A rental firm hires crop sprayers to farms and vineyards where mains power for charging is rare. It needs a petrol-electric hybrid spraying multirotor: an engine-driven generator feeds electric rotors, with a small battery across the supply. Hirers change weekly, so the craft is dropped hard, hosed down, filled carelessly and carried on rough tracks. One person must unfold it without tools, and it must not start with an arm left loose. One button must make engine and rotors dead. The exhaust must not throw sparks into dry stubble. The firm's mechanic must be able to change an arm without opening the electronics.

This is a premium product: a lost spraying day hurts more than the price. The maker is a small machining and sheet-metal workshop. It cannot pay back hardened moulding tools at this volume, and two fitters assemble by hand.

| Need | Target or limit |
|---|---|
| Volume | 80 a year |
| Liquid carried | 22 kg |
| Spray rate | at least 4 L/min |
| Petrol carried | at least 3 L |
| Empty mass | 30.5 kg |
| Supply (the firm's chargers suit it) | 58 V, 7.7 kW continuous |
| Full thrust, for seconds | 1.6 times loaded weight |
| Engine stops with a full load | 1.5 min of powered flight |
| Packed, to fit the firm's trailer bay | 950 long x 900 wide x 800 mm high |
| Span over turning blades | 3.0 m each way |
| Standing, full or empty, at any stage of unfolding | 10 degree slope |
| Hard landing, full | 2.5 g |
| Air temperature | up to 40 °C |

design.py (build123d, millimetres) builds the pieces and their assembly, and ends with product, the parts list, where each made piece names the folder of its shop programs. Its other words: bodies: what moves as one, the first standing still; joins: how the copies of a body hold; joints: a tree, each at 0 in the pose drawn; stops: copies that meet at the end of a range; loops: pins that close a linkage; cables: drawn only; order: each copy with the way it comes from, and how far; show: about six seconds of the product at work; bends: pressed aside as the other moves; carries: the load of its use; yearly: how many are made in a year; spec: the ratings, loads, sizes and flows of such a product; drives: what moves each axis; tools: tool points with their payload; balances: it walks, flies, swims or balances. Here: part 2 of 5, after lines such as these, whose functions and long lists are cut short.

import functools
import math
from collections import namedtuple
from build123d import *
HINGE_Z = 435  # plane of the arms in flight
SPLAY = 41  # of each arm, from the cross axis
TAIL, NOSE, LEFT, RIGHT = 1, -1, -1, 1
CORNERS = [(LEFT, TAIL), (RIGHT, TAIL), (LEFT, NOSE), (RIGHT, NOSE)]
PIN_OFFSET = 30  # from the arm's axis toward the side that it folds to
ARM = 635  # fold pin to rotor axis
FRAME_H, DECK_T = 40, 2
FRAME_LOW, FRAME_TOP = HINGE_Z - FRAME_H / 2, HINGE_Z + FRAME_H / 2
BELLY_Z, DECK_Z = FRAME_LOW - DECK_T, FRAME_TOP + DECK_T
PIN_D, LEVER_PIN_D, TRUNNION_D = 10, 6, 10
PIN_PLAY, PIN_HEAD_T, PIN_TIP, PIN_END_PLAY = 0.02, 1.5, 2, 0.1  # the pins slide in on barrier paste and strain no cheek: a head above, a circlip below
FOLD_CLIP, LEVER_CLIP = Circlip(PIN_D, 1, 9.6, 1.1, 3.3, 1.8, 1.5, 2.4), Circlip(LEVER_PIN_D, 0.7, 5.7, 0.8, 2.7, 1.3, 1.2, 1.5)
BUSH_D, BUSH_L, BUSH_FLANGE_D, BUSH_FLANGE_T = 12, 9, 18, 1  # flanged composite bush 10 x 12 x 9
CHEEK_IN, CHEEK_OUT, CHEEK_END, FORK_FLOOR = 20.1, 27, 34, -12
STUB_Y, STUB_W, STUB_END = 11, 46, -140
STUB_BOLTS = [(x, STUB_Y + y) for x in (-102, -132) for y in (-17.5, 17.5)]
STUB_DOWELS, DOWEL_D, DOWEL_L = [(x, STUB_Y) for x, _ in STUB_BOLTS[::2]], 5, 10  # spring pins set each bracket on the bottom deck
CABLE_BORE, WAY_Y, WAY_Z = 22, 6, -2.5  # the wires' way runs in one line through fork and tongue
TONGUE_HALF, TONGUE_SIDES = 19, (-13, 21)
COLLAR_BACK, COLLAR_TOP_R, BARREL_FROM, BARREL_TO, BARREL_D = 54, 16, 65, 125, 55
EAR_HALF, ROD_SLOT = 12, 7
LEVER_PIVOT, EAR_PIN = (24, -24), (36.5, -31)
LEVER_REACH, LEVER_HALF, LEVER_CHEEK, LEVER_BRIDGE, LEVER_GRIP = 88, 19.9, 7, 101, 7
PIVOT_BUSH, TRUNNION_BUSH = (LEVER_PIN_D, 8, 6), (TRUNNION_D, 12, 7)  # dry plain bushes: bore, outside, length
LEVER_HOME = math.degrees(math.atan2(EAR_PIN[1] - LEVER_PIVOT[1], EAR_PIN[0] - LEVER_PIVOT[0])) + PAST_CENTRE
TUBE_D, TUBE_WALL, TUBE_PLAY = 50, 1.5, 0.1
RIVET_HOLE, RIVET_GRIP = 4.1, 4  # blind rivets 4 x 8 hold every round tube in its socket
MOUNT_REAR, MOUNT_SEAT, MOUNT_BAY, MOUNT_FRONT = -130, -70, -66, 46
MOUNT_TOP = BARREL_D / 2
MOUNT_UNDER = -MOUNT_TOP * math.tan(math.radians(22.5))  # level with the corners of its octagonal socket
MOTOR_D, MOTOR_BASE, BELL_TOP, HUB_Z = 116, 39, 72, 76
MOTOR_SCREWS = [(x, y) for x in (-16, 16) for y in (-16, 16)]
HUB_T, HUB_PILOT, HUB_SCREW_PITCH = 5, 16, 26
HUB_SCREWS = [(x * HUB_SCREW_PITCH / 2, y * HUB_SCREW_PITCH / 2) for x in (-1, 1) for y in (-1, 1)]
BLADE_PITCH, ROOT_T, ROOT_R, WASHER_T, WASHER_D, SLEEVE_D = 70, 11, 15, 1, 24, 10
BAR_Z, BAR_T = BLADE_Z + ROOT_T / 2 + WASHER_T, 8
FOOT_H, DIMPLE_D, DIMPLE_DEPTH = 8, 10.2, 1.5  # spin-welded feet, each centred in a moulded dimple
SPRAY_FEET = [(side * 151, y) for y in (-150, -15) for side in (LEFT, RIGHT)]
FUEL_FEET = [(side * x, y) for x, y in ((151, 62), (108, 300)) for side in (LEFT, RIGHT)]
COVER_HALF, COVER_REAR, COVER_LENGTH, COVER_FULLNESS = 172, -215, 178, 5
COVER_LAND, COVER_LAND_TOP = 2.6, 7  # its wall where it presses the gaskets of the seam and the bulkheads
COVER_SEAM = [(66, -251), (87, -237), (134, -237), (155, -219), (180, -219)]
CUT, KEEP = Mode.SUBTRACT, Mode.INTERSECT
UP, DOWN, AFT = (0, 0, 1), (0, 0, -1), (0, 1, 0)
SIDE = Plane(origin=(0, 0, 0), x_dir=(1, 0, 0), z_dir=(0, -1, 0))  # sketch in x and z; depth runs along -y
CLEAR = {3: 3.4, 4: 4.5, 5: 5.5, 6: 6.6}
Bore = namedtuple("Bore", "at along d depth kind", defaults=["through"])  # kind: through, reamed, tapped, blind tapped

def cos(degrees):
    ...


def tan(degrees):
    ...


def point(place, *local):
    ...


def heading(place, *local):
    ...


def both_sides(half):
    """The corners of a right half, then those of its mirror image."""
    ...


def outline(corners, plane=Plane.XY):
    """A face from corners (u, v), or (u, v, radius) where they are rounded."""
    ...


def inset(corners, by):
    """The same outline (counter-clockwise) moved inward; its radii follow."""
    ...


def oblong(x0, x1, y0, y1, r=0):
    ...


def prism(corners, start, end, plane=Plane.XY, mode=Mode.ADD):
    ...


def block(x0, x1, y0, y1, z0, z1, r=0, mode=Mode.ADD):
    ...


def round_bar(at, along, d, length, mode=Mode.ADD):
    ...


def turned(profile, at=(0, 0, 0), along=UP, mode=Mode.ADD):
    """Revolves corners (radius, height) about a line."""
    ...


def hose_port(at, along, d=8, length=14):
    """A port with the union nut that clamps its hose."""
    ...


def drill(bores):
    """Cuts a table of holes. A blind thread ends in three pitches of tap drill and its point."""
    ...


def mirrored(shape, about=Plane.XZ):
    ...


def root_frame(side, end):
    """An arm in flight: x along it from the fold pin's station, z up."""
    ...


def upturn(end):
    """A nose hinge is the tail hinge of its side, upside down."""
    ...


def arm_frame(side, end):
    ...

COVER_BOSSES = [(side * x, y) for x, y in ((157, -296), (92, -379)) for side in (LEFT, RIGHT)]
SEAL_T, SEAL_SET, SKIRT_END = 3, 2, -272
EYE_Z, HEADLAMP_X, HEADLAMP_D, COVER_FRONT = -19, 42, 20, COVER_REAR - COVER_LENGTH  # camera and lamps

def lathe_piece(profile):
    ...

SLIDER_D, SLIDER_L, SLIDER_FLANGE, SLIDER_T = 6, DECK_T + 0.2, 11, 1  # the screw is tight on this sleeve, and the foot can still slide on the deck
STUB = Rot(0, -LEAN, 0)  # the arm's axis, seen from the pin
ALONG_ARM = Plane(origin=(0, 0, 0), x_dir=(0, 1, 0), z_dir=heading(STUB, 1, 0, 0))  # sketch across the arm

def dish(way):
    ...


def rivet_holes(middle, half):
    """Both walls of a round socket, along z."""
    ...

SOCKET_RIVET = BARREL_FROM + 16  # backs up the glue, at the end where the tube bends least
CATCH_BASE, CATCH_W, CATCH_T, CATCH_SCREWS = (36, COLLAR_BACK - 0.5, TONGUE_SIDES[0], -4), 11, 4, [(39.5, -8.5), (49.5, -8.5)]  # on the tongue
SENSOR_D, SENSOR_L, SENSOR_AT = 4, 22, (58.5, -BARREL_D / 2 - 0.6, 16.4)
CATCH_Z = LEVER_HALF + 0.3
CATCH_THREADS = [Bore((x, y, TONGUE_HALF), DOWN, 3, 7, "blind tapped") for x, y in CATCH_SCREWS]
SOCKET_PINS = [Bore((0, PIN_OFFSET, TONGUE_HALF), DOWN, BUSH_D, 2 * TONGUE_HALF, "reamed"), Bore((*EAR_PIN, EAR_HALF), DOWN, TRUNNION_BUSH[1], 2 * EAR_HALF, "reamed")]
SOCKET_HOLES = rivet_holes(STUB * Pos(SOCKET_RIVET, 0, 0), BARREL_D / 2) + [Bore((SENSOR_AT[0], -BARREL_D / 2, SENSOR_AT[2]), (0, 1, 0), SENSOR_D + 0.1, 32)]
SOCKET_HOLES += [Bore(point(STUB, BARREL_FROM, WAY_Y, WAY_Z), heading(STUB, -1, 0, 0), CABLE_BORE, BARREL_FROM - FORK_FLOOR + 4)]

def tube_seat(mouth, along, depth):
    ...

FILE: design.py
@functools.cache
def make_left_arm_socket():
    (near, far), half, (ex, ey) = TONGUE_SIDES, BARREL_D / 2, EAR_PIN
    with BuildPart() as socket:
        prism([(-half, -45), (half, -45), (half, half, COLLAR_TOP_R), (-half, half, COLLAR_TOP_R)], 40, BARREL_FROM, ALONG_ARM)  # collar
        block(COLLAR_BACK, BARREL_TO, -half, half, -TONGUE_HALF, 60, mode=KEEP)
        round_bar(point(STUB, BARREL_FROM, 0, 0), heading(STUB, 1, 0, 0), BARREL_D, BARREL_TO - BARREL_FROM)
        prism([(FORK_FLOOR, near, 2), (COLLAR_BACK, near, 4.5), (COLLAR_BACK, -20), (COLLAR_BACK + 4, -20), (COLLAR_BACK + 4, 26), (COLLAR_BACK, 26), (COLLAR_BACK, far, 4.5),
               (11.5, far, 5), (11.5, PIN_OFFSET + 11.5, 11.5), (-11.5, PIN_OFFSET + 11.5, 11.5), (-11.5, 28), (FORK_FLOOR, 25)], -TONGUE_HALF, TONGUE_HALF)
        prism([(20, near + 3), (20, near), (ex - 8.5, near, 4.5), (ex - 8.5, ey - 8.5, 8.5), (ex + 7, ey - 8.5, 7), (COLLAR_BACK - 2, -half, 4.5), (COLLAR_BACK + 4, -half), (COLLAR_BACK + 4, near + 3)],
              -EAR_HALF, EAR_HALF)
        prism(oblong(20, COLLAR_BACK + 4, -ROD_SLOT / 2, ROD_SLOT / 2, ROD_SLOT / 2), -ey - 8, 50, SIDE, CUT)  # the rod swings here
        tube_seat(point(STUB, BARREL_TO, 0, 0), heading(STUB, -1, 0, 0), BARREL_TO - BARREL_FROM)
        dish(1)
        drill(SOCKET_PINS + SOCKET_HOLES + CATCH_THREADS)
    return socket.part


def make_right_arm_socket():
    return mirrored(make_left_arm_socket())


BARB_AT, BARB_FACE, BARB_H, THUMB_TO = 50, -11.2, 2, -24  # in the lever's frame at home


@functools.cache
def make_left_lever_catch():
    """A leaf with a barb that drops in behind the lever's cheek."""
    home, half, (x0, x1, y0, y1) = Pos(*LEVER_PIVOT) * Rot(0, 0, LEVER_HOME), CATCH_W / 2, CATCH_BASE
    tip = lambda x, y: point(home, BARB_AT + x, y, 0)[:2]
    with BuildPart() as catch:
        prism([(x1, y1, 2), (x0, y1, 2), (x0, y0), (x0 + 5, -33, 15), (*tip(-half, BARB_FACE + 2), 3), (*tip(-half, THUMB_TO), 4), (*tip(half, THUMB_TO), 4), (*tip(half, BARB_FACE + 6), 8), (x1, -30, 4)],
              CATCH_Z, CATCH_Z + CATCH_T)
        block(*CATCH_BASE, TONGUE_HALF, CATCH_Z, 2)
        barb = [(BARB_FACE, CATCH_Z), (BARB_FACE, CATCH_Z - BARB_H), (BARB_FACE - 1, CATCH_Z - BARB_H), (BARB_FACE - 1 - BARB_H / tan(30), CATCH_Z)]
        prism(barb, BARB_AT - half, BARB_AT + half, Plane(home * Plane.YZ.location))
        drill([Bore((x, y, TONGUE_HALF), UP, CLEAR[3], 2 * CATCH_T) for x, y in CATCH_SCREWS])
    return catch.part


def make_right_lever_catch():
    return mirrored(make_left_lever_catch())


def make_lock_sensor():  # its face lies on z = 0
    return lathe_piece(oblong(0, SENSOR_D / 2, -SENSOR_L, 0))


LEVER_LAND = 5.8  # its inner edge, where it lands on the collar
LEVER_PINS = [Bore((x, 0, LEVER_HALF), DOWN, bush[1], 2 * LEVER_HALF, "reamed") for x, bush in ((0, PIVOT_BUSH), (LEVER_REACH, TRUNNION_BUSH))]


def make_latch_lever():
    c = LEVER_REACH
    with BuildPart() as lever:
        prism([(-8, -8, 7.5), (40, -11, 60), (c, -10, 20), (c + 16, -16, 14), (c + 35, -16, 16), (c + 46, -5, 1.2), (c + 42.5, -3, 1.2), (c + 31, -11.5, 12), (c + 14, -11, 5.5),
               (c + 9, 10, 9), (c - 7, 10, 8), (c - 14, 4, 8), (30, LEVER_LAND, 40), (-8, 8, 7.5)], -LEVER_HALF, LEVER_HALF)
        prism(oblong(-20, LEVER_BRIDGE, LEVER_CHEEK - LEVER_HALF, LEVER_HALF - LEVER_CHEEK, 5.5), -30, 30, SIDE, CUT)
        half = [(LEVER_BRIDGE, LEVER_HALF), (LEVER_BRIDGE + 13, LEVER_GRIP, 10), (c + 50, LEVER_GRIP)]  # narrows to a finger's width
        prism([(-10, LEVER_HALF), *half, *[(x, -z, *r) for x, z, *r in reversed(half)], (-10, -LEVER_HALF)], -30, 30, SIDE, KEEP)
        drill(LEVER_PINS)
    return lever.part


def pin_profile(d, half):
    r = d / 2
    return [(0, -half), (r - 0.7, -half), (r, 0.8 - half), (r, half - 0.8), (r - 0.7, half), (0, half)]


def headed_pin_profile(clip, head, bore=0):
    """From its tip: the circlip's groove, the ground shank, a relief and the head."""
    r, root, groove, top = (clip.d - PIN_PLAY) / 2, clip.groove / 2, -CHEEK_OUT - PIN_END_PLAY, CHEEK_OUT + PIN_HEAD_T
    tip = groove - clip.slot - PIN_TIP
    return [(bore / 2, tip), (r - 0.7, tip), (r, tip + 0.8), (r, groove - clip.slot), (root, groove - clip.slot), (root, groove), (r, groove),
            (r, CHEEK_OUT - clip.slot), (root, CHEEK_OUT - clip.slot), (root, CHEEK_OUT), (head / 2, CHEEK_OUT), (head / 2, top - 0.5), (head / 2 - 0.5, top), (bore / 2, top)]


FOLD_PIN, LEVER_PIN = headed_pin_profile(FOLD_CLIP, 12.5, 5), headed_pin_profile(LEVER_CLIP, 8.5)
# A push of 150 N on a motor puts 2.4 kN through the rod, half of what buckles it, and 560 MPa into the lever's hardened trunnion.
LEVER_TRUNNION, EAR_TRUNNION = pin_profile(TRUNNION_D - 0.04, LEVER_HALF), pin_profile(TRUNNION_D - 0.04, EAR_HALF)
TRUNNION_FLAT, FLAT_W, THIN_NUT = 4, 16, 2.5  # seats of the disc springs and of the lock nut that sets them
LEVER_TRUNNION_HOLE = Bore((TRUNNION_FLAT, 0, 0), (-1, 0, 0), 5.2, 2 * TRUNNION_FLAT)
EAR_TRUNNION_HOLE = Bore((TRUNNION_D / 2, 0, 0), (-1, 0, 0), 5, TRUNNION_D, "tapped")


def make_fold_pin():
    return lathe_piece(FOLD_PIN)


def make_lever_pin():
    return lathe_piece(LEVER_PIN)


def circlip(clip):
    """As it sits in its groove; the gap is at -y."""
    inner, across = clip.groove / 2, clip.gap / 2 + clip.hole
    with BuildPart() as ring:
        with BuildSketch():
            with Locations((0, 0.2 * clip.back)):
                Circle(inner + 0.8 * clip.back)
            with Locations((0, -0.6 * inner)):
                Rectangle(clip.gap + 4 * clip.hole, inner + clip.lug, align=(Align.CENTER, Align.MAX))
            Circle(inner + clip.lug, mode=KEEP)
            Circle(inner, mode=CUT)
            Rectangle(clip.gap, inner + 2 * clip.lug, align=(Align.CENTER, Align.MAX), mode=CUT)
            with Locations([(x, -math.sqrt((inner + clip.lug - clip.hole) ** 2 - across**2)) for x in (-across, across)]):
                Circle(clip.hole / 2, mode=CUT)
        extrude(amount=clip.t)
    return ring.part


def make_lever_trunnion():
    with BuildPart() as trunnion:
        turned(LEVER_TRUNNION)
        for x in (TRUNNION_FLAT, -TRUNNION_FLAT - 2):
            block(x, x + 2, -5, 5, -FLAT_W / 2, FLAT_W / 2, mode=CUT)
        drill([LEVER_TRUNNION_HOLE])
    return trunnion.part


def make_ear_trunnion():
    with BuildPart() as trunnion:
        turned(EAR_TRUNNION)
        drill([EAR_TRUNNION_HOLE])
    return trunnion.part


def plain_bush(bore, outside, length):
    return lathe_piece(oblong(bore / 2 + 0.015, outside / 2, -length, 0))


def make_spring_pin():  # as driven
    r = DOWEL_D / 2
    with BuildPart() as pin:
        turned([(r - 1, 0), (r - 0.3, 0), (r, 0.6), (r, DOWEL_L - 0.9), (r - 0.4, DOWEL_L), (r - 1, DOWEL_L)])
        block(0, r, -0.3, 0.3, 0, DOWEL_L, mode=CUT)
    return pin.part


def make_fold_bush():
    bore = PIN_D / 2 + 0.015
    return lathe_piece([(bore, BUSH_FLANGE_T - BUSH_L), (BUSH_D / 2, BUSH_FLANGE_T - BUSH_L), (BUSH_D / 2, 0), (BUSH_FLANGE_D / 2, 0), (BUSH_FLANGE_D / 2, BUSH_FLANGE_T), (bore, BUSH_FLANGE_T)])


# ================================================================ arm: x along it, z up in flight
TUBE_TO = ARM + MOUNT_SEAT
MOUNT_RIVET = MOUNT_SEAT - 12
ARM_RIVETS = (SOCKET_RIVET, ARM + MOUNT_RIVET)
TUBE_HOLES = [Bore((x, 0, TUBE_D / 2), DOWN, RIVET_HOLE, TUBE_D) for x in ARM_RIVETS]


def make_arm_tube():  # carbon, ground to size; its rivet holes are drilled through the sockets
    with BuildPart() as tube:
        round_bar((BARREL_FROM, 0, 0), (1, 0, 0), TUBE_D, TUBE_TO - BARREL_FROM)
        round_bar((BARREL_FROM, 0, 0), (1, 0, 0), TUBE_D - 2 * TUBE_WALL, TUBE_TO - BARREL_FROM, CUT)
        drill(TUBE_HOLES)
    return tube.part


LUG_HALF, LUG_OUT, LUG_END, SLIT, SLIT_SAW, SLIT_AT = 5, 38, MOUNT_REAR + 30, 1.5, 63, (MOUNT_REAR + 15, 47.5)
BAY_HALF, BAY_REAR_R, BAY_ROOF, RELIEF_ROOF = BARREL_D / 2 - 2, 17, MOUNT_TOP - 3.5, MOUNT_TOP - 2  # the controller's bay
BAY, BAY_RELIEF = ([(MOUNT_BAY, -BAY_HALF, BAY_REAR_R), (front, -BAY_HALF, r), (front, BAY_HALF, r), (MOUNT_BAY, BAY_HALF, BAY_REAR_R)]
                   for front, r in ((MOUNT_FRONT - 4, 15), (-24, 8.5)))  # the roof keeps its full thickness round the motor's screws
PINCH_SCREWS = [(x, y) for x in range(MOUNT_REAR + 5, LUG_END, 10) for y in (-32.5, 32.5)]
ESC_SCREWS = [(x, y) for x in (MOUNT_BAY + 4, MOUNT_FRONT - 4.5) for y in (-23, 23)]
LAMP_Z, LAMP_SCREW_Y, PHASE_HOLE_X, SHAFT_HOLE = 8, 19, -38, 30
LEAD_Z, SENSOR_WAY = 7, 16.5  # the ways from the tube into the bay
MOUNT_TOP_HOLES = [Bore((x, y, MOUNT_TOP), DOWN, CLEAR[4], MOUNT_TOP - BAY_ROOF) for x, y in MOTOR_SCREWS] + [Bore((PHASE_HOLE_X, 0, MOUNT_TOP), DOWN, 14, MOUNT_TOP - BAY_ROOF)]
MOUNT_TOP_HOLES += [Bore((x, y, LUG_HALF), DOWN, CLEAR[4], 2 * LUG_HALF) for x, y in PINCH_SCREWS] + rivet_holes(Pos(MOUNT_RIVET, 0, 0), MOUNT_TOP)[:1]
MOUNT_UNDER_HOLES = [Bore((x, y, MOUNT_UNDER), UP, 3, 9, "blind tapped") for x, y in ESC_SCREWS] + rivet_holes(Pos(MOUNT_RIVET, 0, 0), MOUNT_TOP)[1:]
MOUNT_END_HOLES = [Bore((MOUNT_FRONT, y, LAMP_Z), (-1, 0, 0), 3, 12, "tapped") for y in (-LAMP_SCREW_Y, LAMP_SCREW_Y)]
MOUNT_END_HOLES += [Bore((MOUNT_FRONT, 0, LAMP_Z), (-1, 0, 0), 6, 5), Bore((MOUNT_SEAT, 0, LEAD_Z), (1, 0, 0), CABLE_BORE, 8)]
MOUNT_END_HOLES += [Bore((MOUNT_SEAT, y, LEAD_Z), (1, 0, 0), 7, 10) for y in (-SENSOR_WAY, SENSOR_WAY)]


def make_motor_mount():
    half, flat = BARREL_D / 2, -MOUNT_UNDER
    with BuildPart() as mount:
        prism(both_sides([(flat, -half), (half, -flat), (half, flat), (flat, half)]), MOUNT_REAR, MOUNT_BAY, Plane.YZ)
        block(MOUNT_SEAT, MOUNT_FRONT, -half, half, MOUNT_UNDER, MOUNT_TOP)
        lug = [(MOUNT_REAR, LUG_OUT, 3), (LUG_END, LUG_OUT, 3), (LUG_END, half, 6.5), (LUG_END + 10, half)]
        prism([(x, -y, *r) for x, y, *r in lug] + lug[::-1], -LUG_HALF, LUG_HALF)
        prism(BAY, MOUNT_UNDER, BAY_ROOF, mode=CUT)
        prism(BAY_RELIEF, BAY_ROOF, RELIEF_ROOF, mode=CUT)
        round_bar((0, 0, BAY_ROOF), UP, SHAFT_HOLE, MOUNT_TOP - BAY_ROOF, CUT)
        tube_seat((MOUNT_REAR, 0, 0), (1, 0, 0), MOUNT_SEAT - MOUNT_REAR)
        for y in (-SLIT_AT[1], SLIT_AT[1]):
            prism(oblong(MOUNT_REAR - 60, SLIT_AT[0] + SLIT_SAW / 2, y - SLIT_SAW / 2, y + SLIT_SAW / 2, SLIT_SAW / 2), -SLIT / 2, SLIT / 2, mode=CUT)
        drill(MOUNT_TOP_HOLES + MOUNT_UNDER_HOLES + MOUNT_END_HOLES)
    return mount.part


ESC_PLATE, ESC_BACK = 3, -44
# The arm's leads belong to the frame's harness and end in one keyed plug, which passes the hinge's bores
ARM_PLUG_D, ARM_PLUG_BACK, ARM_SOCKET_FACE, ARM_SOCKET_D, ARM_SOCKET_DEPTH, ARM_KEY = 20, MOUNT_BAY + 2, -56, 16, 11, 3
PLUG_LATCH, LATCH_BARB, PLUG_ROOM = (10, 1, 9.5), 0.6, 0.2  # its key is a sprung arm (length, thickness, height over the axis), whose barb drops into a window of the socket


def make_arm_plug():
    length, t, high = PLUG_LATCH
    tip, top = ARM_SOCKET_FACE + length, LEAD_Z + high
    with BuildPart() as plug:
        round_bar((ARM_SOCKET_FACE, 0, LEAD_Z), (1, 0, 0), ARM_SOCKET_D - 0.1, ARM_SOCKET_DEPTH)
        block(ARM_SOCKET_FACE, ESC_BACK, -ARM_KEY, ARM_KEY, top - t - 1, top, mode=CUT)
        round_bar((ARM_PLUG_BACK, 0, LEAD_Z), (1, 0, 0), ARM_PLUG_D, ARM_SOCKET_FACE - ARM_PLUG_BACK)
        prism([(ARM_SOCKET_FACE, top - t), (tip, top - t), (tip, top), (tip - 2, top + LATCH_BARB), (tip - 3, top + LATCH_BARB), (tip - 3, top), (ARM_SOCKET_FACE, top)], -ARM_KEY / 2, ARM_KEY / 2, SIDE)
    return plug.part


def make_speed_controller():
    under = MOUNT_UNDER - ESC_PLATE
    with BuildPart() as esc:
        block(MOUNT_BAY + 0.3, MOUNT_FRONT, -BARREL_D / 2, BARREL_D / 2, under, MOUNT_UNDER, 3)
        block(ESC_BACK, 34, -20, 20, MOUNT_UNDER, MOUNT_UNDER + 14, 6)
        prism(oblong(-12, 12, MOUNT_UNDER - 2, LEAD_Z + 12, 2), ARM_SOCKET_FACE, ESC_BACK + 2, Plane.YZ)  # its socket
        round_bar((ARM_SOCKET_FACE, 0, LEAD_Z), (1, 0, 0), ARM_SOCKET_D, ARM_SOCKET_DEPTH + PLUG_ROOM, CUT)
        tip, half = ARM_SOCKET_FACE + PLUG_LATCH[0] + PLUG_ROOM, ARM_KEY / 2 + PLUG_ROOM
        block(ARM_SOCKET_FACE, tip, -half, half, LEAD_Z, LEAD_Z + PLUG_LATCH[2] + PLUG_ROOM, mode=CUT)  # the keyway and its window
        block(tip - 3.3, tip, -half, half, LEAD_Z, BAY_ROOF, mode=CUT)
        for y in range(-16, 17, 4):
            block(MOUNT_BAY + 3, MOUNT_FRONT - 2, y - 0.7, y + 0.7, under - 12, under)
        drill([Bore((x, y, under), UP, CLEAR[3], ESC_PLATE) for x, y in ESC_SCREWS])
    return esc.part


LAMP_FRONT, LAMP_UNDER, LENS_TIP, LENS_FLANGE = 59, -14, 74, 3
NOZZLE_AT, NOZZLE_SCREW_Y = 55, 16
LAMP_HOLES = [Bore((MOUNT_FRONT, y, LAMP_Z), (1, 0, 0), CLEAR[3], 40) for y in (-LAMP_SCREW_Y, LAMP_SCREW_Y)]


def make_lamp_housing():
    with BuildPart() as housing:
        prism(oblong(-24, 24, MOUNT_UNDER + 0.3, LAMP_Z + 14, 4), MOUNT_FRONT, LAMP_FRONT, Plane.YZ)
        block(MOUNT_FRONT + 0.5, NOZZLE_AT + 6, -22, 22, LAMP_UNDER - 2, LAMP_Z - 13, 3)  # the nozzle's pad
        prism(oblong(-14, 14, LAMP_Z - 9, LAMP_Z + 9, 2), LAMP_FRONT - 5, LAMP_FRONT, Plane.YZ, CUT)
        prism(oblong(-14, 14, MOUNT_UNDER + 2.3, LAMP_Z + 12, 2), MOUNT_FRONT, LAMP_FRONT - 6.6, Plane.YZ, CUT)  # hollow toward the mount
        drill(LAMP_HOLES + [Bore((MOUNT_FRONT, 0, LAMP_Z), (1, 0, 0), 6, 10)] + [Bore((NOZZLE_AT, y, LAMP_UNDER - 2), UP, 2.3, 10) for y in (-NOZZLE_SCREW_Y, NOZZLE_SCREW_Y)])
    return housing.part


def make_lamp_module():
    with BuildPart() as module:
        prism(oblong(-13.7, 13.7, LAMP_Z - 8.7, LAMP_Z + 8.7, 2), LAMP_FRONT - 5, LAMP_FRONT, Plane.YZ)
        for y in (-6, 0, 6):
            round_bar((LAMP_FRONT, y, LAMP_Z), (1, 0, 0), 4.5, 2.5)
    return module.part


def make_lamp_lens():
    with BuildPart() as lens:
        prism([(LAMP_FRONT, -21), (LENS_TIP, -20, 9), (LENS_TIP, 20, 9), (LAMP_FRONT, 21)], LAMP_Z - 11, LAMP_Z + 11)
        fillet([e for e in lens.edges().filter_by(Plane.XY) if e.center().X > LAMP_FRONT + 1], 3)
        for y in range(-9, 10, 3):  # ribs
            block(LAMP_FRONT, LENS_TIP - 4, y - 0.6, y + 0.6, LAMP_Z - 11.5, LAMP_Z + 11.5)
        prism(oblong(-23.5, 23.5, LAMP_Z - 11, LAMP_Z + 11, 3), LAMP_FRONT, LAMP_FRONT + LENS_FLANGE, Plane.YZ)
        prism(oblong(-12.5, 12.5, LAMP_Z - 7.5, LAMP_Z + 7.5, 3), LAMP_FRONT, LENS_TIP - 3, Plane.YZ, CUT)
        for y in (-LAMP_SCREW_Y, LAMP_SCREW_Y):  # room for the screw heads
            prism(oblong(y - 3.5 - 4 * (y < 0), y + 3.5 + 4 * (y > 0), LAMP_Z - 3.5, LAMP_Z + 3.5, 3), LAMP_FRONT + LENS_FLANGE, LENS_TIP, Plane.YZ, CUT)
        drill(LAMP_HOLES)
    return lens.part


NOZZLE_INLET = (-20, 0, -22)

def make_nozzle():  # z = 0 on its pad
    with BuildPart() as nozzle:
        turned([(0, 0), (8, 0), (8, -30), (10, -30), (10, -35), (5, -36), (5, -39), (0.6, -39), (0.6, -35), (3, -33), (3, -18), (0, -18)])
        block(-6, 6, -NOZZLE_SCREW_Y - 5, NOZZLE_SCREW_Y + 5, -3, 0, 4)
        hose_port((NOZZLE_INLET[0] + 14, *NOZZLE_INLET[1:]), (-1, 0, 0))
        round_bar((0, 5, NOZZLE_INLET[2]), (0, 1, 0), 14, 7)  # anti-drip valve
        drill([Bore((0, y, 0), DOWN, 3.2, 3) for y in (-NOZZLE_SCREW_Y, NOZZLE_SCREW_Y)] + [Bore(NOZZLE_INLET, (1, 0, 0), 4, 20)])
    return nozzle.part


HOSE_D, HOSE_OFF, CLIP_W, CLIPS_AT, CLIP_TURN = 8, 32, 10, (200, 440), 20


def make_hose_clip():  # about the tube's axis, z; the hose's eye at +x
    with BuildPart() as clip:
        round_bar((0, 0, -CLIP_W / 2), UP, TUBE_D + 3.2, CLIP_W)
        round_bar((HOSE_OFF, 0, -CLIP_W / 2), UP, HOSE_D + 5, CLIP_W)
        drill([Bore((x, 0, -CLIP_W / 2), UP, d, CLIP_W) for x, d in ((0, TUBE_D - 0.04), (HOSE_OFF, HOSE_D + 1))])
        block(-TUBE_D, 0, -3, 3, -CLIP_W, CLIP_W, mode=CUT)
    return clip.part


# ================================================================ rotor; z = 0 on the arm's axis
SHAFT_D, BEARING_D, BEARING_W, BEARINGS_Z = 15, 32, 9, (32, 56)  # two 6002 bearings
STACK_D, STACK_Z, STACK_H, TEETH, POLES = 105, 42, 22, 36, 42
BELL_VENTS, VENT_R, VENT_W = 24, 54.4, 1.4  # a ring of slots round the bell's crown
STATOR_THREADS = [Bore((x, y, MOUNT_TOP), UP, 4, 8, "tapped") for x, y in MOTOR_SCREWS]
BELL_THREADS = [Bore((x, y, HUB_Z), DOWN, 4, 8, "tapped") for x, y in HUB_SCREWS]


def make_motor_stator():
    r, post = MOTOR_D / 2, BEARINGS_Z[1] + BEARING_W
    with BuildPart() as stator:
        turned([(BEARING_D / 2, MOUNT_TOP), (r - 6, MOUNT_TOP), (r, MOUNT_TOP + 4), (r, MOTOR_BASE), (r - 2, MOTOR_BASE), (r - 2, MOUNT_TOP + 5), (r - 7, MOUNT_TOP + 2), (28, MOUNT_TOP + 2), (28, 37), (20, 38),
                (20, 50), (36, 50), (36, STACK_Z), (40, STACK_Z), (40, STACK_Z + STACK_H), (36, STACK_Z + STACK_H), (36, 53), (20, 53), (20, post), (BEARING_D / 2, post),
                (BEARING_D / 2, BEARINGS_Z[1]), (14, BEARINGS_Z[1]), (14, BEARINGS_Z[0] + BEARING_W), (BEARING_D / 2, BEARINGS_Z[0] + BEARING_W)])
        with Locations((0, 0, STACK_Z + STACK_H / 2)):
            with PolarLocations((STACK_D / 2 + 39.5) / 2, TEETH):
                Box(STACK_D / 2 - 39.5, 6, STACK_H + 3)  # wound teeth
        drill(STATOR_THREADS + [Bore((PHASE_HOLE_X, 0, MOUNT_TOP), UP, 14, 3)])
    return stator.part


def make_motor_bearing():
    return lathe_piece([(SHAFT_D / 2 + 0.02, 0), (BEARING_D / 2, 0), (BEARING_D / 2, BEARING_W), (SHAFT_D / 2 + 0.02, BEARING_W)])


def make_motor_bell():
    r, post = MOTOR_D / 2, BEARINGS_Z[1] + BEARING_W
    with BuildPart() as bell:
        turned([(0, BEARINGS_Z[0] - 3), (10, BEARINGS_Z[0] - 3), (10, BEARINGS_Z[0] - 0.1), (SHAFT_D / 2, BEARINGS_Z[0] - 0.1), (SHAFT_D / 2, post + 0.1), (10, post + 0.1), (10, post + 1.5), (24, post + 1.5),
                (26, BELL_TOP - 2.5), (r - 2.5, BELL_TOP - 2.5), (r - 2.5, MOTOR_BASE + 1), (r, MOTOR_BASE + 1), (r, BELL_TOP - 2), (r - 2, BELL_TOP), (24, BELL_TOP), (23, HUB_Z),
                (HUB_PILOT / 2 - 0.02, HUB_Z), (HUB_PILOT / 2 - 0.02, HUB_Z + 3), (0, HUB_Z + 3)])
        with Locations((0, 0, STACK_Z + STACK_H / 2)):
            with PolarLocations(r - 3.6, POLES):
                Box(2.6, 6.5, STACK_H)  # magnets
        with BuildSketch(Plane.XY.offset(BELL_TOP)):
            with PolarLocations(VENT_R, BELL_VENTS):
                Rectangle(VENT_W, 9)
        extrude(amount=-3, mode=CUT)
        drill(BELL_THREADS)
    return bell.part


BLADE_BOLTS = (BLADE_PITCH / 2, -BLADE_PITCH / 2)
HUB_HOLES = [Bore((x, y, HUB_T), DOWN, CLEAR[4], HUB_T) for x, y in HUB_SCREWS] + [Bore((x, 0, HUB_T), DOWN, 6.2, HUB_T) for x in BLADE_BOLTS] + [Bore((0, 0, HUB_T), DOWN, HUB_PILOT, HUB_T, "reamed")]
BAR_HOLES = [Bore((x, 0, BAR_T), DOWN, 6, BAR_T, "tapped") for x in BLADE_BOLTS] + [Bore((0, 0, BAR_T), DOWN, 8, BAR_T)]
BAR_SLOTS = [(x - 5, x + 5, 6) for x in (-14.5, 14.5)]


def bone(waist, waist_to, lobe, lobe_from):
    tip = BLADE_PITCH / 2 + lobe
    quarter = [(waist_to, -waist, 7), (lobe_from, -lobe, 9), (tip, -lobe, lobe)]
    return both_sides(quarter + [(x, -y, r) for x, y, r in reversed(quarter)])


def make_rotor_hub():
    with BuildPart() as hub:
        prism(bone(19, 19, 12.5, 28), 0, HUB_T)
        drill(HUB_HOLES)
    return hub.part


def make_clamp_bar():
    with BuildPart() as bar:
        prism(bone(9, 21, 13, 28), 0, BAR_T)
        for start, end, width in BAR_SLOTS:
            block(start, end, -width / 2, width / 2, 0, BAR_T, width / 2, CUT)
        drill(BAR_HOLES)
    return bar.part


BLADE_SLEEVE = oblong(3.1, SLEEVE_D / 2, 0, BAR_Z - HUB_Z - HUB_T)  # the bolt draws hub and bar solid onto it


def make_blade_sleeve():
    return lathe_piece(BLADE_SLEEVE)


def make_friction_washer():
    return lathe_piece(oblong(SLEEVE_D / 2 + 0.1, WASHER_D / 2, 0, WASHER_T))


# ================================================================ frame: decks lie on z = 0 in the craft's own x and y
BOX_W, BOX_WALL, RAIL_X, RAIL_BOLT_X, RAIL_GAP = 20, 1.5, 134, 138.5, 0.3
RAIL_FACE = RAIL_X + BOX_W / 2
CLIP_BOLTS_Y, END_BOLTS_Y = (-100, -45, 45, 120), (-160, 180)
RAIL_MOUTHS, MOUTH_R = {NOSE: -136, TAIL: 141}, 3  # beyond these the inner wall is cut away, for the wires
Cross = namedtuple("Cross", "y half bolts ducts holes", defaults=[()])  # the holes lighten it
MID_CROSS, TAIL_CROSS = Cross(-19, RAIL_X - BOX_W / 2, (-95, 95), (), (-68, -34, 34, 68)), Cross(240, 112, (-102, 0, 102), (-72, 72), (-32, 32))
NOSE_CROSS = Cross(-224, 117, (-110, -60, 0, 60, 110), (-92, 92))
DUCT_D, LINER_FLANGE = 25, 1.5
CRUSH_D, CRUSH_L = 7, FRAME_H - BOX_WALL  # a sleeve drops through each tube's top wall, so that its bolt clamps solid metal
REST_Y, REST_W = {TAIL: -108, NOSE: 118}, {TAIL: 24, NOSE: 30}  # each rest holds the arm from that end
REST_ROOT, REST_BOLT = 18, 9  # its root lies between the decks, round a spacer: both from the rail's face
REST_BOLTS = [(side * (RAIL_FACE + REST_BOLT), y) for y in REST_Y.values() for side in (LEFT, RIGHT)]
CLIP_BOLTS, END_BOLTS = ([(side * RAIL_BOLT_X, y) for side in (LEFT, RIGHT) for y in ys] for ys in (CLIP_BOLTS_Y, END_BOLTS_Y))
BATTERY_POSTS = [(x, y) for y in (NOSE_CROSS.y, -360) for x in NOSE_CROSS.bolts[1::2]]
CROSS_BOLTS = [(x, member.y) for member in (MID_CROSS, TAIL_CROSS, NOSE_CROSS) for x in member.bolts if (x, member.y) not in BATTERY_POSTS]
HINGE_BOLTS, HINGE_DOWELS = ([point(root_frame(side, end) * upturn(end), x, -side * y, 0)[:2] for side, end in CORNERS for x, y in spots] for spots in (STUB_BOLTS, STUB_DOWELS))
FOOT_SLOT, SPRAY_GROWTH, FUEL_GROWTH = SLIDER_D + 0.3, (-0.01, 0.015), (-0.01, 0.03)  # the slots take the moulding's scatter, heat, and swelling in petrol
ISOLATORS = [(side * x, y) for x, y in ((108, 45), (108, 80), (108, 115), (34, 215)) for side in (LEFT, RIGHT)]
ENGINE_AT, ENGINE_PAD = (0, 150, 290), 88
ENGINE_POSTS = [(side * 42, y) for y in (108, 180) for side in (LEFT, RIGHT)]
SWITCHES = [(-178, 148), (-178, 167)]
Case = namedtuple("Case", "at w l h ears")  # a bought box on a foot; its screws lie at the "corners", "ends" or "sides"
RECTIFIER, IGNITION = Case((-38, 293), 98, 62, 30, "corners"), Case((50, 293), 56, 56, 24, "ends")
COLD_PLATE_PORTS = [(-57, 272), (-79, 312)]  # the left radiator's return runs through the rectifier: in, out
AERIALS = [(side * 128, -358) for side in (LEFT, RIGHT)]  # of the control and video link, clear below the decks
RADIO, CAMERA = Case((80, -296), 46, 56, 20, "ends"), Case((0, -367), 30, 24, 30, "sides")
FUEL_PUMP, COOLANT_PUMP = Case((48, 285), 30, 30, 3, "sides"), Case((-8, 303), 30, 44, 3, "ends")
BATTERY_SOCKET = Case((100, -335), 16, 30, 10, "sides")  # one on each side
FOOT_T, FOOT_PAD, CLINCH_HOLE = 4.5, 2, 4.2  # the hole of M3 self-clinching nuts and standoffs
PDB_AT, PDB_SIZE, MANAGER_AT, MANAGER_SIZE, BOARD_LIFT = (0, -303), (130, 100, 2.4), (-79, -299), (80, 78, 1.6), 8
PDB_HOLES = [(x, y) for x in (-59, 59) for y in (-44, 44)]
MANAGER_HOLES = [(x, y) for x in (-36, 36) for y in (-35, 35)]
TERMINAL_X, TERMINAL_PITCH, TERMINAL_W = 34, 16, 13  # press-fit M6 terminals of 250 A, in a row down each flank
TERMINAL_ROWS = {TAIL: (40, 24), NOSE: (-8, 8), "pack": (-24, -40)}  # each arm's plus and minus; each pack's outer pole and its pole to the fuse
TERMINAL_PINS, PRESS_HOLE = [(2.54 * x, 2.54 * y) for x in range(-2, 3) for y in range(-2, 3)], 1.45
COMB_X, COMB_H, COMB_WALL = (26, 54), 20, 1.6  # walls between the ring lugs keep them apart and from turning
MAIN_FUSE, FUSE_PITCH, FUSE_HOLE = (0, -40), 30, 5.3  # bolt-down MIDI fuse, 175 A 70 V, between the two packs
ARM_PLUGS = {TAIL: (16, 27), NOSE: (16, 1)}  # on the right; the left ones mirror them
SENSOR_PLUG, MANAGER_FEED, STOP_PLUG, PUMP_PLUG, BUS_PLUG, PACK_PLUG = (-19.5, 42), (-7.5, 40.5), (4.5, 41), (18, 40.5), (0, 27), (0, 1)
MANAGER_PLUGS = {"engine": (-22, 32), "bus": (0, 31), "supply": (18, 31.5), "controller": (32, 8), "lamps": (33, -7)}


def ears(case):
    if case.ears == "sides":
        return [(way * (case.w / 2 + 4.5), 0) for way in (-1, 1)]
    return [(x, way * (case.l / 2 + 4.5)) for x in ((8 - case.w / 2, case.w / 2 - 8) if case.ears == "corners" else (0,)) for way in (-1, 1)]


def moved(spots, by):
    return [(by[0] + x, by[1] + y) for x, y in spots]


BELLY_GLANDS, GLAND_D, GLAND_LEAD = [(side * 110, -256) for side in (LEFT, RIGHT)], 16, 4
BAY_VENT = (-142, -318)  # a membrane lets the closed bay and its barometer breathe
# A bulkhead on each side closes the bay from the nose cross member to the cover's skirt, beside the hinge stub; the nose arm's leads pass its grommet.
BULKHEAD, BULKHEAD_T, BULKHEAD_WALL, BULKHEAD_END = Pos(109, NOSE_CROSS.y - BOX_W / 2) * Rot(0, 0, -SPLAY), 9.5, 2.4, COVER_HALF - 4.6
BULKHEAD_L, BULKHEAD_WAY, GROMMET_T = (BULKHEAD_END - BULKHEAD.position.X) / cos(SPLAY), 39, 3
BULKHEAD_TIP = point(BULKHEAD, BULKHEAD_L, 0, 0)[1]
Lane = namedtuple("Lane", "d across up")  # where a lead passes a grommet
BULKHEAD_LANES = {1: Lane(5, 0, 7), 0: Lane(3, 0, 0), -1: Lane(5, 0, -7)}  # an arm's plus, signals and minus
DUCT_LANES = {1: Lane(5, -5.5, 4.5), 0: Lane(3, 0, 8.5), -1: Lane(5, 5.5, 4.5)}
DUCT_FLOOR = {LEFT: (Lane(8, -4.8, -4), Lane(8, 4.8, -4)), RIGHT: (Lane(6, -4.8, -4), Lane(3, 4.8, -4))}  # the generator's leads; the engine's and the stop button's
Plate = namedtuple("Plate", "rim t windows holes tapped clinched dowelled", defaults=[()] * 5)  # holes: (x, y, d); tapped M3, drilled for clinching and for spring pins: (x, y)


def sized(spots, d):
    return [(x, y, d) for x, y in spots]


def plate(p):
    with BuildPart() as sheet:
        prism(p.rim, 0, p.t)
        for window in p.windows:
            prism(window, 0, p.t, mode=CUT)
        holes = [*p.holes, *sized(p.tapped, 3), *sized(p.clinched, CLINCH_HOLE), *sized(p.dowelled, DOWEL_D)]
        if holes:
            drill([Bore((x, y, 0), UP, d, p.t) for x, y, d in holes])
    return sheet.part


def pair(window):
    return [window, [(-x, *rest) for x, *rest in reversed(window)]]


def foot_slots(feet, growth):
    """Each points at the middle of its tank's feet, which therefore stays put."""
    middle, r, slots = Vector(0, (feet[0][1] + feet[-1][1]) / 2), FOOT_SLOT / 2, []
    for foot_at in feet:
        out = Vector(foot_at) - middle
        place = Location(Plane(foot_at, out, UP))
        slots.append([(*point(place, x, y, 0)[:2], r) for x, y, r in oblong(growth[0] * out.length - r, growth[1] * out.length + r, -r, r, r)])
    return slots


def rest_tab(end):
    near, far = (REST_Y[end] + way * (REST_W[end] / 2 + 4) for way in (-1, 1))
    return [(RAIL_FACE + 1, near, 4), (RAIL_FACE + REST_ROOT, near, 4), (RAIL_FACE + REST_ROOT, far, 4), (RAIL_FACE + 1, far, 4)]


WELL_WINDOW = both_sides([(72, -210, 20), (120, -158, 20), (120, -31, 12)])
HATCH = both_sides([(44, -360, 5), (48, -346, 5), (76, -346, 6), (100, -332, 6), (100, -256, 6)])  # over the power board's lugs and plugs, and wholly under the cover
AVIONICS_Z, AVIONICS_SCREWS = DECK_Z + DECK_T, [(side * x, y) for x, y in ((113, -256), (84, -352)) for side in (LEFT, RIGHT)]
SOCKETS_AT = [(side * BATTERY_SOCKET.at[0], BATTERY_SOCKET.at[1]) for side in (LEFT, RIGHT)]
ABOVE_BELLY = [spot for case in (CAMERA, RECTIFIER, IGNITION) for spot in moved(ears(case), case.at)]  # screws of what stands on the bottom deck
BELOW_BELLY = [spot for case in (FUEL_PUMP, COOLANT_PUMP) for spot in moved(ears(case), case.at)] + [spot for at in SOCKETS_AT for spot in moved(ears(BATTERY_SOCKET), at)]
DECK_HOLES = sized(CLIP_BOLTS + END_BOLTS + CROSS_BOLTS + REST_BOLTS + BATTERY_POSTS, CLEAR[4]) + sized(HINGE_BOLTS, CLEAR[5])
TOP_DECK = Plate(both_sides([(72, -371, 12), (124, -335, 15), (124, BULKHEAD_TIP, 10), (BULKHEAD_END, BULKHEAD_TIP), (BULKHEAD_END, SKIRT_END + 0.5), (COVER_HALF, SKIRT_END + 0.5, 1),
                             (COVER_HALF, -215, 20), (169, -197, 8), (164, -160, 30), (164, 138, 12), (146, 152, 12), (146, 170, 30), (156, 203, 8), (122, 245, 30), (122, 315, 12)]), DECK_T,
                 [WELL_WINDOW, both_sides([(116, -7, 10), (116, 140, 10), (62, 200, 10)]), oblong(-92, 92, 252, 302, 8), HATCH, *foot_slots(SPRAY_FEET, SPRAY_GROWTH), *foot_slots(FUEL_FEET, FUEL_GROWTH)],
                 DECK_HOLES, clinched=AVIONICS_SCREWS)
AVIONICS_TRAY = Plate(both_sides([(70, -342, 4), (77, -359, 5), (91, -359, 5), (122, -343, 8), (122, -249, 5), (88, -249, 6), (76, -256, 6)]), DECK_T,
                      [oblong(-36, -20, -292, -264, 6), oblong(38, 54, -292, -264, 6), oblong(-104, -56, -322, -272, 8), oblong(64, 96, -318, -274, 8)],
                      sized(AVIONICS_SCREWS, CLEAR[3]), clinched=moved(MANAGER_HOLES, MANAGER_AT) + moved(ears(RADIO), RADIO.at))
SKIRT_RIM = [(89, COVER_FRONT, 280), (158, -380, 62), (COVER_HALF, -309, 280), (COVER_HALF, SKIRT_END)]  # under the cover's skirt
BOTTOM_FRONT = [*SKIRT_RIM, (133, -237, 6), (169, -197, 8), (145, -165, 20), *rest_tab(TAIL), *rest_tab(NOSE)]
BOTTOM_REAR = [(145, 170, 30), (156, 203, 8), (120, 250, 20), (96, 266, 15), (96, 337, 12)]
SWITCH_TAB = [(189, BOTTOM_FRONT[-1][1], 8), (189, 178, 8), (145, 178, 4)]
BOTTOM_DECK = Plate(BOTTOM_FRONT + BOTTOM_REAR + [(-x, *r) for x, *r in reversed(BOTTOM_FRONT[:-1] + SWITCH_TAB + BOTTOM_REAR[1:])], DECK_T,
                    [WELL_WINDOW, both_sides([(90, -7, 10), (90, 150, 10), (54, 196, 10)]), *pair([(x + SOCKETS_AT[1][0], y + SOCKETS_AT[1][1], r) for x, y, r in oblong(-8.5, 8.5, -15.5, 15.5, 2)])],
                    DECK_HOLES + sized(ISOLATORS, CLEAR[6]) + sized(COVER_BOSSES, CLEAR[4]) + sized(SWITCHES + AERIALS + [BAY_VENT], 12.2) + sized(BELLY_GLANDS, GLAND_D) + sized(COLD_PLATE_PORTS, 17),
                    clinched=moved(PDB_HOLES, PDB_AT) + ABOVE_BELLY + BELOW_BELLY, dowelled=HINGE_DOWELS)
CRADLE = Plate(both_sides([(86, 94, 14), (92, 34, 8), (119, 34, 10), (119, 126, 10), (62, 150, 20), (52, 226, 10)]), 3,  # open in front, round the fuel sump
               [oblong(-24, 24, 124, 198, 12)], sized(ISOLATORS + ENGINE_POSTS, CLEAR[6]))
# The spray tank lies on firm closed-cell polyethylene foam, and its feet only hold it down. The saddle takes its weight close to the well's wall, at 0.05 MPa in a 3 g landing;
# the well's pads stand proud of the decks' edges. A rubber strip keeps the fuel tank's floor off the deck's screw heads
SPRAY_SADDLE = Plate([(7, -233, 2), (78, -233, 12), (133.5, -168, 20), (133.5, -9, 6), (52, -9, 4), (52, -30.5, 4), (120.5, -30.5, 12), (120.5, -158, 20), (72, -210.5, 20), (7, -210.5, 2)], FOOT_H,
                     holes=sized([(NOSE_CROSS.bolts[3], NOSE_CROSS.y), (MID_CROSS.bolts[1], MID_CROSS.y)], 10))  # the right half; the left is the same, turned over
FUEL_PAD, WELL_PAD = Plate(oblong(-96, 96, 220, 232, 3), FOOT_H), Plate(oblong(-75, 75, -18, 18, 4), 6)


def make_top_deck():
    return plate(TOP_DECK)


def make_avionics_tray():
    return plate(AVIONICS_TRAY)


def make_bottom_deck():
    return plate(BOTTOM_DECK)


def make_engine_cradle():
    return plate(CRADLE)


def make_spray_saddle():
    return plate(SPRAY_SADDLE)


def make_fuel_tank_pad():
    return plate(FUEL_PAD)


def make_well_pad():
    return plate(WELL_PAD)


def seam_edge(by):
    """The right half of the cover's seam, moved inward."""
    return inset(both_sides(COVER_SEAM + [(180, -420)])[::-1], by)[:-5:-1]


def lead_grommet(rim, lanes, side=RIGHT):
    """Slit from its edge to each hole, and glued shut round the leads; the slits are left out"""
    return Plate(rim, GROMMET_T, holes=[(side * across, up, d) for d, across, up in lanes])


SKIRT_GASKET = Plate(both_sides(SKIRT_RIM + [(COVER_HALF - 5, SKIRT_END)] + inset(both_sides(SKIRT_RIM), 5)[2::-1]), SEAL_T)
SEAM_GASKET = Plate(both_sides(seam_edge(-1.8) + [(COVER_HALF, COVER_SEAM[-1][1] + 1.8), (COVER_HALF, SKIRT_END), (COVER_HALF - COVER_LAND, SKIRT_END), (COVER_HALF - COVER_LAND, SKIRT_END - 8),
                                                  (COVER_HALF - 6, SKIRT_END - 8), (COVER_HALF - 6, COVER_SEAM[-1][1] - 4.2)] + seam_edge(4.2)[::-1]), SEAL_T)
BULKHEAD_GASKET = Plate(oblong(BULKHEAD_TIP, SKIRT_END + 0.5, SEAL_T - FRAME_H / 2, FRAME_H / 2 + DECK_T), SEAL_T)
BULKHEAD_GROMMET = lead_grommet(oblong(-12, 12, -18, 18, 3), BULKHEAD_LANES.values())
DUCT_GROMMETS = {side: lead_grommet(oblong(-14, 14, -14, 14, 14), [*DUCT_LANES.values(), *DUCT_FLOOR[side]], side) for side in (LEFT, RIGHT)}


def make_skirt_gasket():
    return plate(SKIRT_GASKET)


def make_seam_gasket():
    return plate(SEAM_GASKET)


def make_bulkhead_gasket():
    return plate(BULKHEAD_GASKET)


def make_bulkhead_grommet():
    return plate(BULKHEAD_GROMMET)


def make_left_duct_grommet():
    return plate(DUCT_GROMMETS[LEFT])


def make_right_duct_grommet():
    return plate(DUCT_GROMMETS[RIGHT])


def make_bulkhead():
    """The right one; its inner face lies along x. The left is the same, turned over."""
    half = FRAME_H / 2
    with BuildPart() as bulkhead:
        prism([(0, 0), (BULKHEAD_L, 0), (BULKHEAD_L - BULKHEAD_T * tan(SPLAY), BULKHEAD_T), (BULKHEAD_T / tan(SPLAY), BULKHEAD_T)], -half, half)
        prism(oblong(14, BULKHEAD_L - 12, BULKHEAD_WALL - half, half - BULKHEAD_WALL, 3), -BULKHEAD_T, -BULKHEAD_WALL, SIDE, CUT)
        prism(oblong(BULKHEAD_WAY - 7, BULKHEAD_WAY + 7, -13, 13, 5), -BULKHEAD_WALL, 0, SIDE, CUT)
    return bulkhead.part


def make_bay_vent():
    return lathe_piece([(4, -9), (6, -9), (6, 0), (8.5, 0), (8.5, 6, 2), (0, 6), (0, 2), (4, 2)])


def box_tube(start, end, holes):
    """20 x 40 x 1.5 along y."""
    with BuildPart() as tube:
        block(-BOX_W / 2, BOX_W / 2, start, end, -FRAME_H / 2, FRAME_H / 2)
        block(BOX_WALL - BOX_W / 2, BOX_W / 2 - BOX_WALL, start, end, BOX_WALL - FRAME_H / 2, FRAME_H / 2 - BOX_WALL, mode=CUT)
        drill(holes)
    return tube.part


def sleeved(spots):
    return [Bore((x, y, way * FRAME_H / 2), (0, 0, -way), d, BOX_WALL + 1) for x, y in spots for way, d in ((1, CRUSH_D + 0.1), (-1, CLEAR[4]))]


def rail_holes(side):
    return sleeved([(side * (RAIL_BOLT_X - RAIL_X), y) for y in CLIP_BOLTS_Y + END_BOLTS_Y])


def cross_holes(member):
    return sleeved([(0, y) for y in member.bolts]) + [Bore((BOX_W / 2, y, 0), (-1, 0, 0), DUCT_D, BOX_W) for y in member.ducts + member.holes]


def rail_end(end, out=0):
    """Where its mitre meets the flank of a hinge stub, so far outboard of its axis."""
    x, y, _ = point(root_frame(RIGHT, end) * upturn(end), STUB_END, -STUB_Y - STUB_W / 2, 0)
    return y + end * ((RAIL_X + out - x) * tan(SPLAY) - RAIL_GAP / cos(SPLAY))


def rail_mouth(end):
    return oblong(*sorted((RAIL_MOUTHS[end], rail_end(end, BOX_W))), BOX_WALL - FRAME_H / 2, FRAME_H / 2 - BOX_WALL, MOUTH_R)


@functools.cache
def make_right_rail():
    half = BOX_W / 2
    with BuildPart() as rail:
        add(box_tube(rail_end(NOSE, BOX_W), rail_end(TAIL, BOX_W), rail_holes(RIGHT)))
        prism([(x, rail_end(end, x)) for end, x in ((NOSE, -half), (NOSE, half), (TAIL, half), (TAIL, -half))], -FRAME_H, FRAME_H, mode=KEEP)
        for end in (NOSE, TAIL):
            prism(rail_mouth(end), -half, BOX_WALL - half, Plane.YZ, CUT)
    return rail.part


def make_left_rail():
    return mirrored(make_right_rail(), Plane.YZ)


def make_rail_grommet():
    """Keeps the wires off the cut edge of a rail's wall, which lies on z = 0."""
    slot, half, high = BOX_WALL / 2 + 0.1, BOX_WALL / 2 + 1.2, FRAME_H / 2 - BOX_WALL - MOUTH_R
    with BuildPart() as grommet:
        prism([(-half, -5), (-slot, -5), (-slot, 0), (slot, 0), (slot, -5), (half, -5), (half, 2, half), (-half, 2, half)], -high, high, SIDE)
    return grommet.part


def make_duct_liner():
    """Its flange lies on a cross member's face, z = 0."""
    r, bore = DUCT_D / 2 - 0.15, CABLE_BORE / 2
    return lathe_piece([(bore, -BOX_W - 2, 0.6), (r, -BOX_W - 2), (r, 0), (r + 2, 0), (r + 2, LINER_FLANGE), (bore, LINER_FLANGE, 0.6)])


def cross_member(member):
    return box_tube(-member.half, member.half, cross_holes(member))


def make_mid_cross_member():
    return cross_member(MID_CROSS)


def make_tail_cross_member():
    return cross_member(TAIL_CROSS)


def make_nose_cross_member():
    return cross_member(NOSE_CROSS)


ISOLATOR_D, ISOLATOR_H, ISOLATOR_STUD = 20, 20, 12
CRADLE_Z = FRAME_LOW + ISOLATOR_H
SPACER_D = 10
DECK_SPACER = oblong(CLEAR[4] / 2, SPACER_D / 2, 0, FRAME_H)
CRUSH_SLEEVE = oblong(CLEAR[4] / 2, CRUSH_D / 2, 0, CRUSH_L)
ENGINE_POST = oblong(CLEAR[6] / 2, 7, 0, CRADLE_Z - ENGINE_AT[2] - ENGINE_PAD)
POST_D, POST_L = 10, 78
POST_THREADS = [Bore((0, 0, z), along, 4, 13, "blind tapped") for z, along in ((0, UP), (POST_L, DOWN))]


def make_deck_spacer():
    return lathe_piece(DECK_SPACER)


def make_crush_sleeve():
    return lathe_piece(CRUSH_SLEEVE)


def make_engine_post():
    return lathe_piece(ENGINE_POST)


def make_battery_post():
    with BuildPart() as post:
        round_bar((0, 0, 0), UP, POST_D, POST_L)
        drill(POST_THREADS)
    return post.part


def make_isolator():
    r, h, stud = ISOLATOR_D / 2, ISOLATOR_H, ISOLATOR_STUD
    return lathe_piece([(0, -stud), (3, -stud), (3, 0), (r, 0), (r, 2), (r - 1, h / 2), (r, h - 2), (r, h), (3, h), (3, h + stud), (0, h + stud)])


# ================================================================ arm rests; origin on the left rail's outer face
JAW_GAP, JAW_T, JAW_REACH = 54, 5.5, 21.5
BUMPER_D, BUMPER_H, BUMPER_AT, BUMPER_SUNK = 10, 5, 13.3, 1  # they stand 2 over the tube on each side: it takes 40 to 60 N to pull an arm out


def rest_origin(side, end):
    return Pos(side * RAIL_FACE, REST_Y[end], HINGE_Z)


def fork_frame(side, end):
    """On the folded tube at its rest: x is the way that the tube leaves, z runs along it."""
    arm = arm_frame(side, end)
    along, start = Vector(heading(arm, 1, 0, 0)), arm.position
    return Location(Plane(start + along * ((REST_Y[end] - start.Y) / along.Y), heading(arm, 0, side * end, 0), along))


@functools.cache
def arm_rest(end):
    fork, half = rest_origin(LEFT, end).inverse() * fork_frame(LEFT, end), REST_W[end] / 2
    x, z, out = fork.position.X, fork.position.Z, JAW_GAP / 2 + JAW_T
    h = FRAME_H / 2
    strut = [(0, -h), (0, h), (-31, h, 6), (x + 22, z + 14), (x + 12, z - 20), (-44, -h, 20)] if end == TAIL else [(0, -h), (0, h), (-32, h, 20), (x + 12, z + 20), (x + 22, z - 14), (-23, -h, 8)]
    with BuildPart() as rest:
        prism(strut, -half, half, SIDE)
        if end == TAIL:  # two pockets from above leave flanges and a rib
            for x0, x1, floor in ((-62, -REST_ROOT, 3 - h), (x + 30, -65, z - 75)):
                block(x0, x1, 2.5 - half, half - 2.5, floor, z + 30, 1, CUT)
        else:  # a channel, open below
            prism([(-REST_ROOT, -60), (-REST_ROOT, h - 3), (-31, h - 3, 17), (x + 24, z + 29), (x + 24, -160)], 2.5 - half, half - 2.5, SIDE, CUT)
        prism([(JAW_REACH, -out, 2), (JAW_REACH, out, 2), (-out + 1, out, 28), (-out + 1, -out, 28)], -half, half, Plane(fork))
        prism([(JAW_REACH + 1, -JAW_GAP / 2), (JAW_REACH + 1, JAW_GAP / 2), (-TUBE_D / 2 - 0.05, JAW_GAP / 2, 26), (-TUBE_D / 2 - 0.05, -JAW_GAP / 2, 26)], -2 * half, 2 * half, Plane(fork), CUT)
        drill([Bore(point(fork, BUMPER_AT, 0, 0), heading(fork, 0, y, 0), BUMPER_D + 0.5, JAW_GAP / 2 + BUMPER_SUNK) for y in (-1, 1)])
        drill([Bore((-REST_BOLT, 0, h), DOWN, SPACER_D + 0.4, FRAME_H)])
    return rest.part


def make_left_upper_rest():
    return arm_rest(TAIL)


def make_right_upper_rest():
    return mirrored(arm_rest(TAIL), Plane.YZ)


def make_left_lower_rest():
    return arm_rest(NOSE)


def make_right_lower_rest():
    return mirrored(arm_rest(NOSE), Plane.YZ)


def make_bumper():
    return lathe_piece([(0, 0), (0, -BUMPER_H), (0.42 * BUMPER_D, -BUMPER_H), (BUMPER_D / 2, 0)])


# ================================================================ landing gear
LEG_D, LEG_WALL, LEG_RAKE, LEG_TOP_X, LEG_BEND, SKID_Z = 25, 1.5, 28, 128, 75, 18  # the hoop is bent in the T4 temper and aged
SHOE_L, SHOE_AT = 60, 200  # so far apart that the craft stands at 13 degrees with only its nose arms spread
LEG_FLANGE, LEG_BOSS, LEG_SOCKET_L, LEG_START, LEG_RIVET_AT = 10, 30, 60, 9, 42  # lengths along the leg count from the belly
LEG_FLAT, LEG_OCTAGON_FROM, LEG_EARS_TO = LEG_BOSS / 2 * tan(22.5), 29, STUB_BOLTS[0][0] + 8  # a socket is octagonal below its root, and its flange is wide only at the bolts
LEG_OCTAGON = both_sides([(LEG_FLAT, -LEG_BOSS / 2), (LEG_BOSS / 2, -LEG_FLAT), (LEG_BOSS / 2, LEG_FLAT), (LEG_FLAT, LEG_BOSS / 2)])
TRAY_Z, TRAY_T, CLAMP_RIVET_Z = 162, 3, 183
ACROSS = Rot(90, 0, 0)


def leg_station(end):
    """Where the leg meets the belly, along its hinge stub."""
    return (LEG_TOP_X - point(root_frame(RIGHT, end) * upturn(end), 0, -STUB_Y, 0)[0]) / cos(SPLAY)


def socket_frame(side, end):
    return root_frame(side, end) * Pos(0, -side * end * STUB_Y, BELLY_Z - HINGE_Z)


def leg_axis(end):
    """In a socket's frame: z down the leg, y across it."""
    return Pos(leg_station(end), 0, 0) * Rot(0, 180 - LEG_RAKE, 0)


def leg_frame(side, end):
    return socket_frame(side, end) * leg_axis(end)


def down_leg(z):
    return (BELLY_Z - z) / cos(LEG_RAKE)


LEG_SOCKET_THREADS = [Bore((x, y - STUB_Y, 0), DOWN, 5, LEG_FLANGE, "tapped") for x, y in STUB_BOLTS]
LEG_LIGHTENING = Bore((STUB_END + 12, 0, 0), DOWN, 16, LEG_FLANGE)  # between the rear bolts, where the tail socket's flange overhangs


def leg_seat(end):
    """The leg is glued in, and stands on its floor."""
    return Bore(point(leg_axis(end), 0, 0, LEG_SOCKET_L), heading(leg_axis(end), *DOWN), LEG_D + 0.2, LEG_SOCKET_L - LEG_START, "blind")


def leg_socket_holes(end):
    return rivet_holes(leg_axis(end) * Pos(0, 0, LEG_RIVET_AT) * ACROSS, LEG_BOSS / 2) + [LEG_LIGHTENING] * (end == TAIL)


def leg_socket(end):
    side = lambda u, s: point(leg_axis(end), u, 0, s)[::2]
    half, back, front = LEG_BOSS / 2, min(STUB_END, leg_station(end) - 17), max(LEG_EARS_TO, leg_station(end) + 28)
    under = lambda u: (leg_station(end) + u / cos(LEG_RAKE) + LEG_FLANGE * tan(LEG_RAKE), -LEG_FLANGE)
    with BuildPart() as socket:
        prism([(back, 0), (back, -LEG_FLANGE), (*under(-half), 5.5), side(half, LEG_SOCKET_L), side(-half, LEG_SOCKET_L), (*under(half), 5.5), (front + 4, -LEG_FLANGE), (front + 4, 0)], -half, half, SIDE)
        block(STUB_END, LEG_EARS_TO, -STUB_W / 2, STUB_W / 2, -LEG_FLANGE, 0)
        with BuildSketch(Plane(leg_axis(end)).offset(LEG_OCTAGON_FROM)):
            Rectangle(LEG_BOSS + 1, LEG_BOSS + 1)
            add(outline(LEG_OCTAGON), mode=CUT)
        extrude(amount=LEG_SOCKET_L, mode=CUT)
        drill([leg_seat(end)] + LEG_SOCKET_THREADS + leg_socket_holes(end))
    return socket.part


def make_tail_leg_socket():
    return leg_socket(TAIL)


def make_nose_leg_socket():
    return leg_socket(NOSE)


def hoop_corners(side):
    return [point(leg_frame(side, end), 0, 0, s) for end, s in ((TAIL, LEG_START), (TAIL, down_leg(SKID_Z)), (NOSE, down_leg(SKID_Z)), (NOSE, LEG_START))]


HOOP_MIDDLE = (hoop_corners(LEFT)[1][1] + hoop_corners(LEFT)[2][1]) / 2

HOOP_HOLES = [Bore(point(leg_frame(LEFT, end), 0, LEG_D / 2, s), heading(leg_frame(LEFT, end), 0, -1, 0), RIVET_HOLE, LEG_D) for end in (TAIL, NOSE) for s in (LEG_RIVET_AT, down_leg(CLAMP_RIVET_Z))]


def make_landing_hoop():  # the left one; the right one is the same, turned round
    corners = hoop_corners(LEFT)
    with BuildPart() as hoop:
        with BuildLine() as path:
            FilletPolyline(corners, radius=LEG_BEND)
        with BuildSketch(Plane(corners[0], z_dir=Vector(corners[1]) - Vector(corners[0]))):
            Circle(LEG_D / 2)
            Circle(LEG_D / 2 - LEG_WALL, mode=CUT)
        sweep(path=path.line)
        drill(HOOP_HOLES)
    return hoop.part
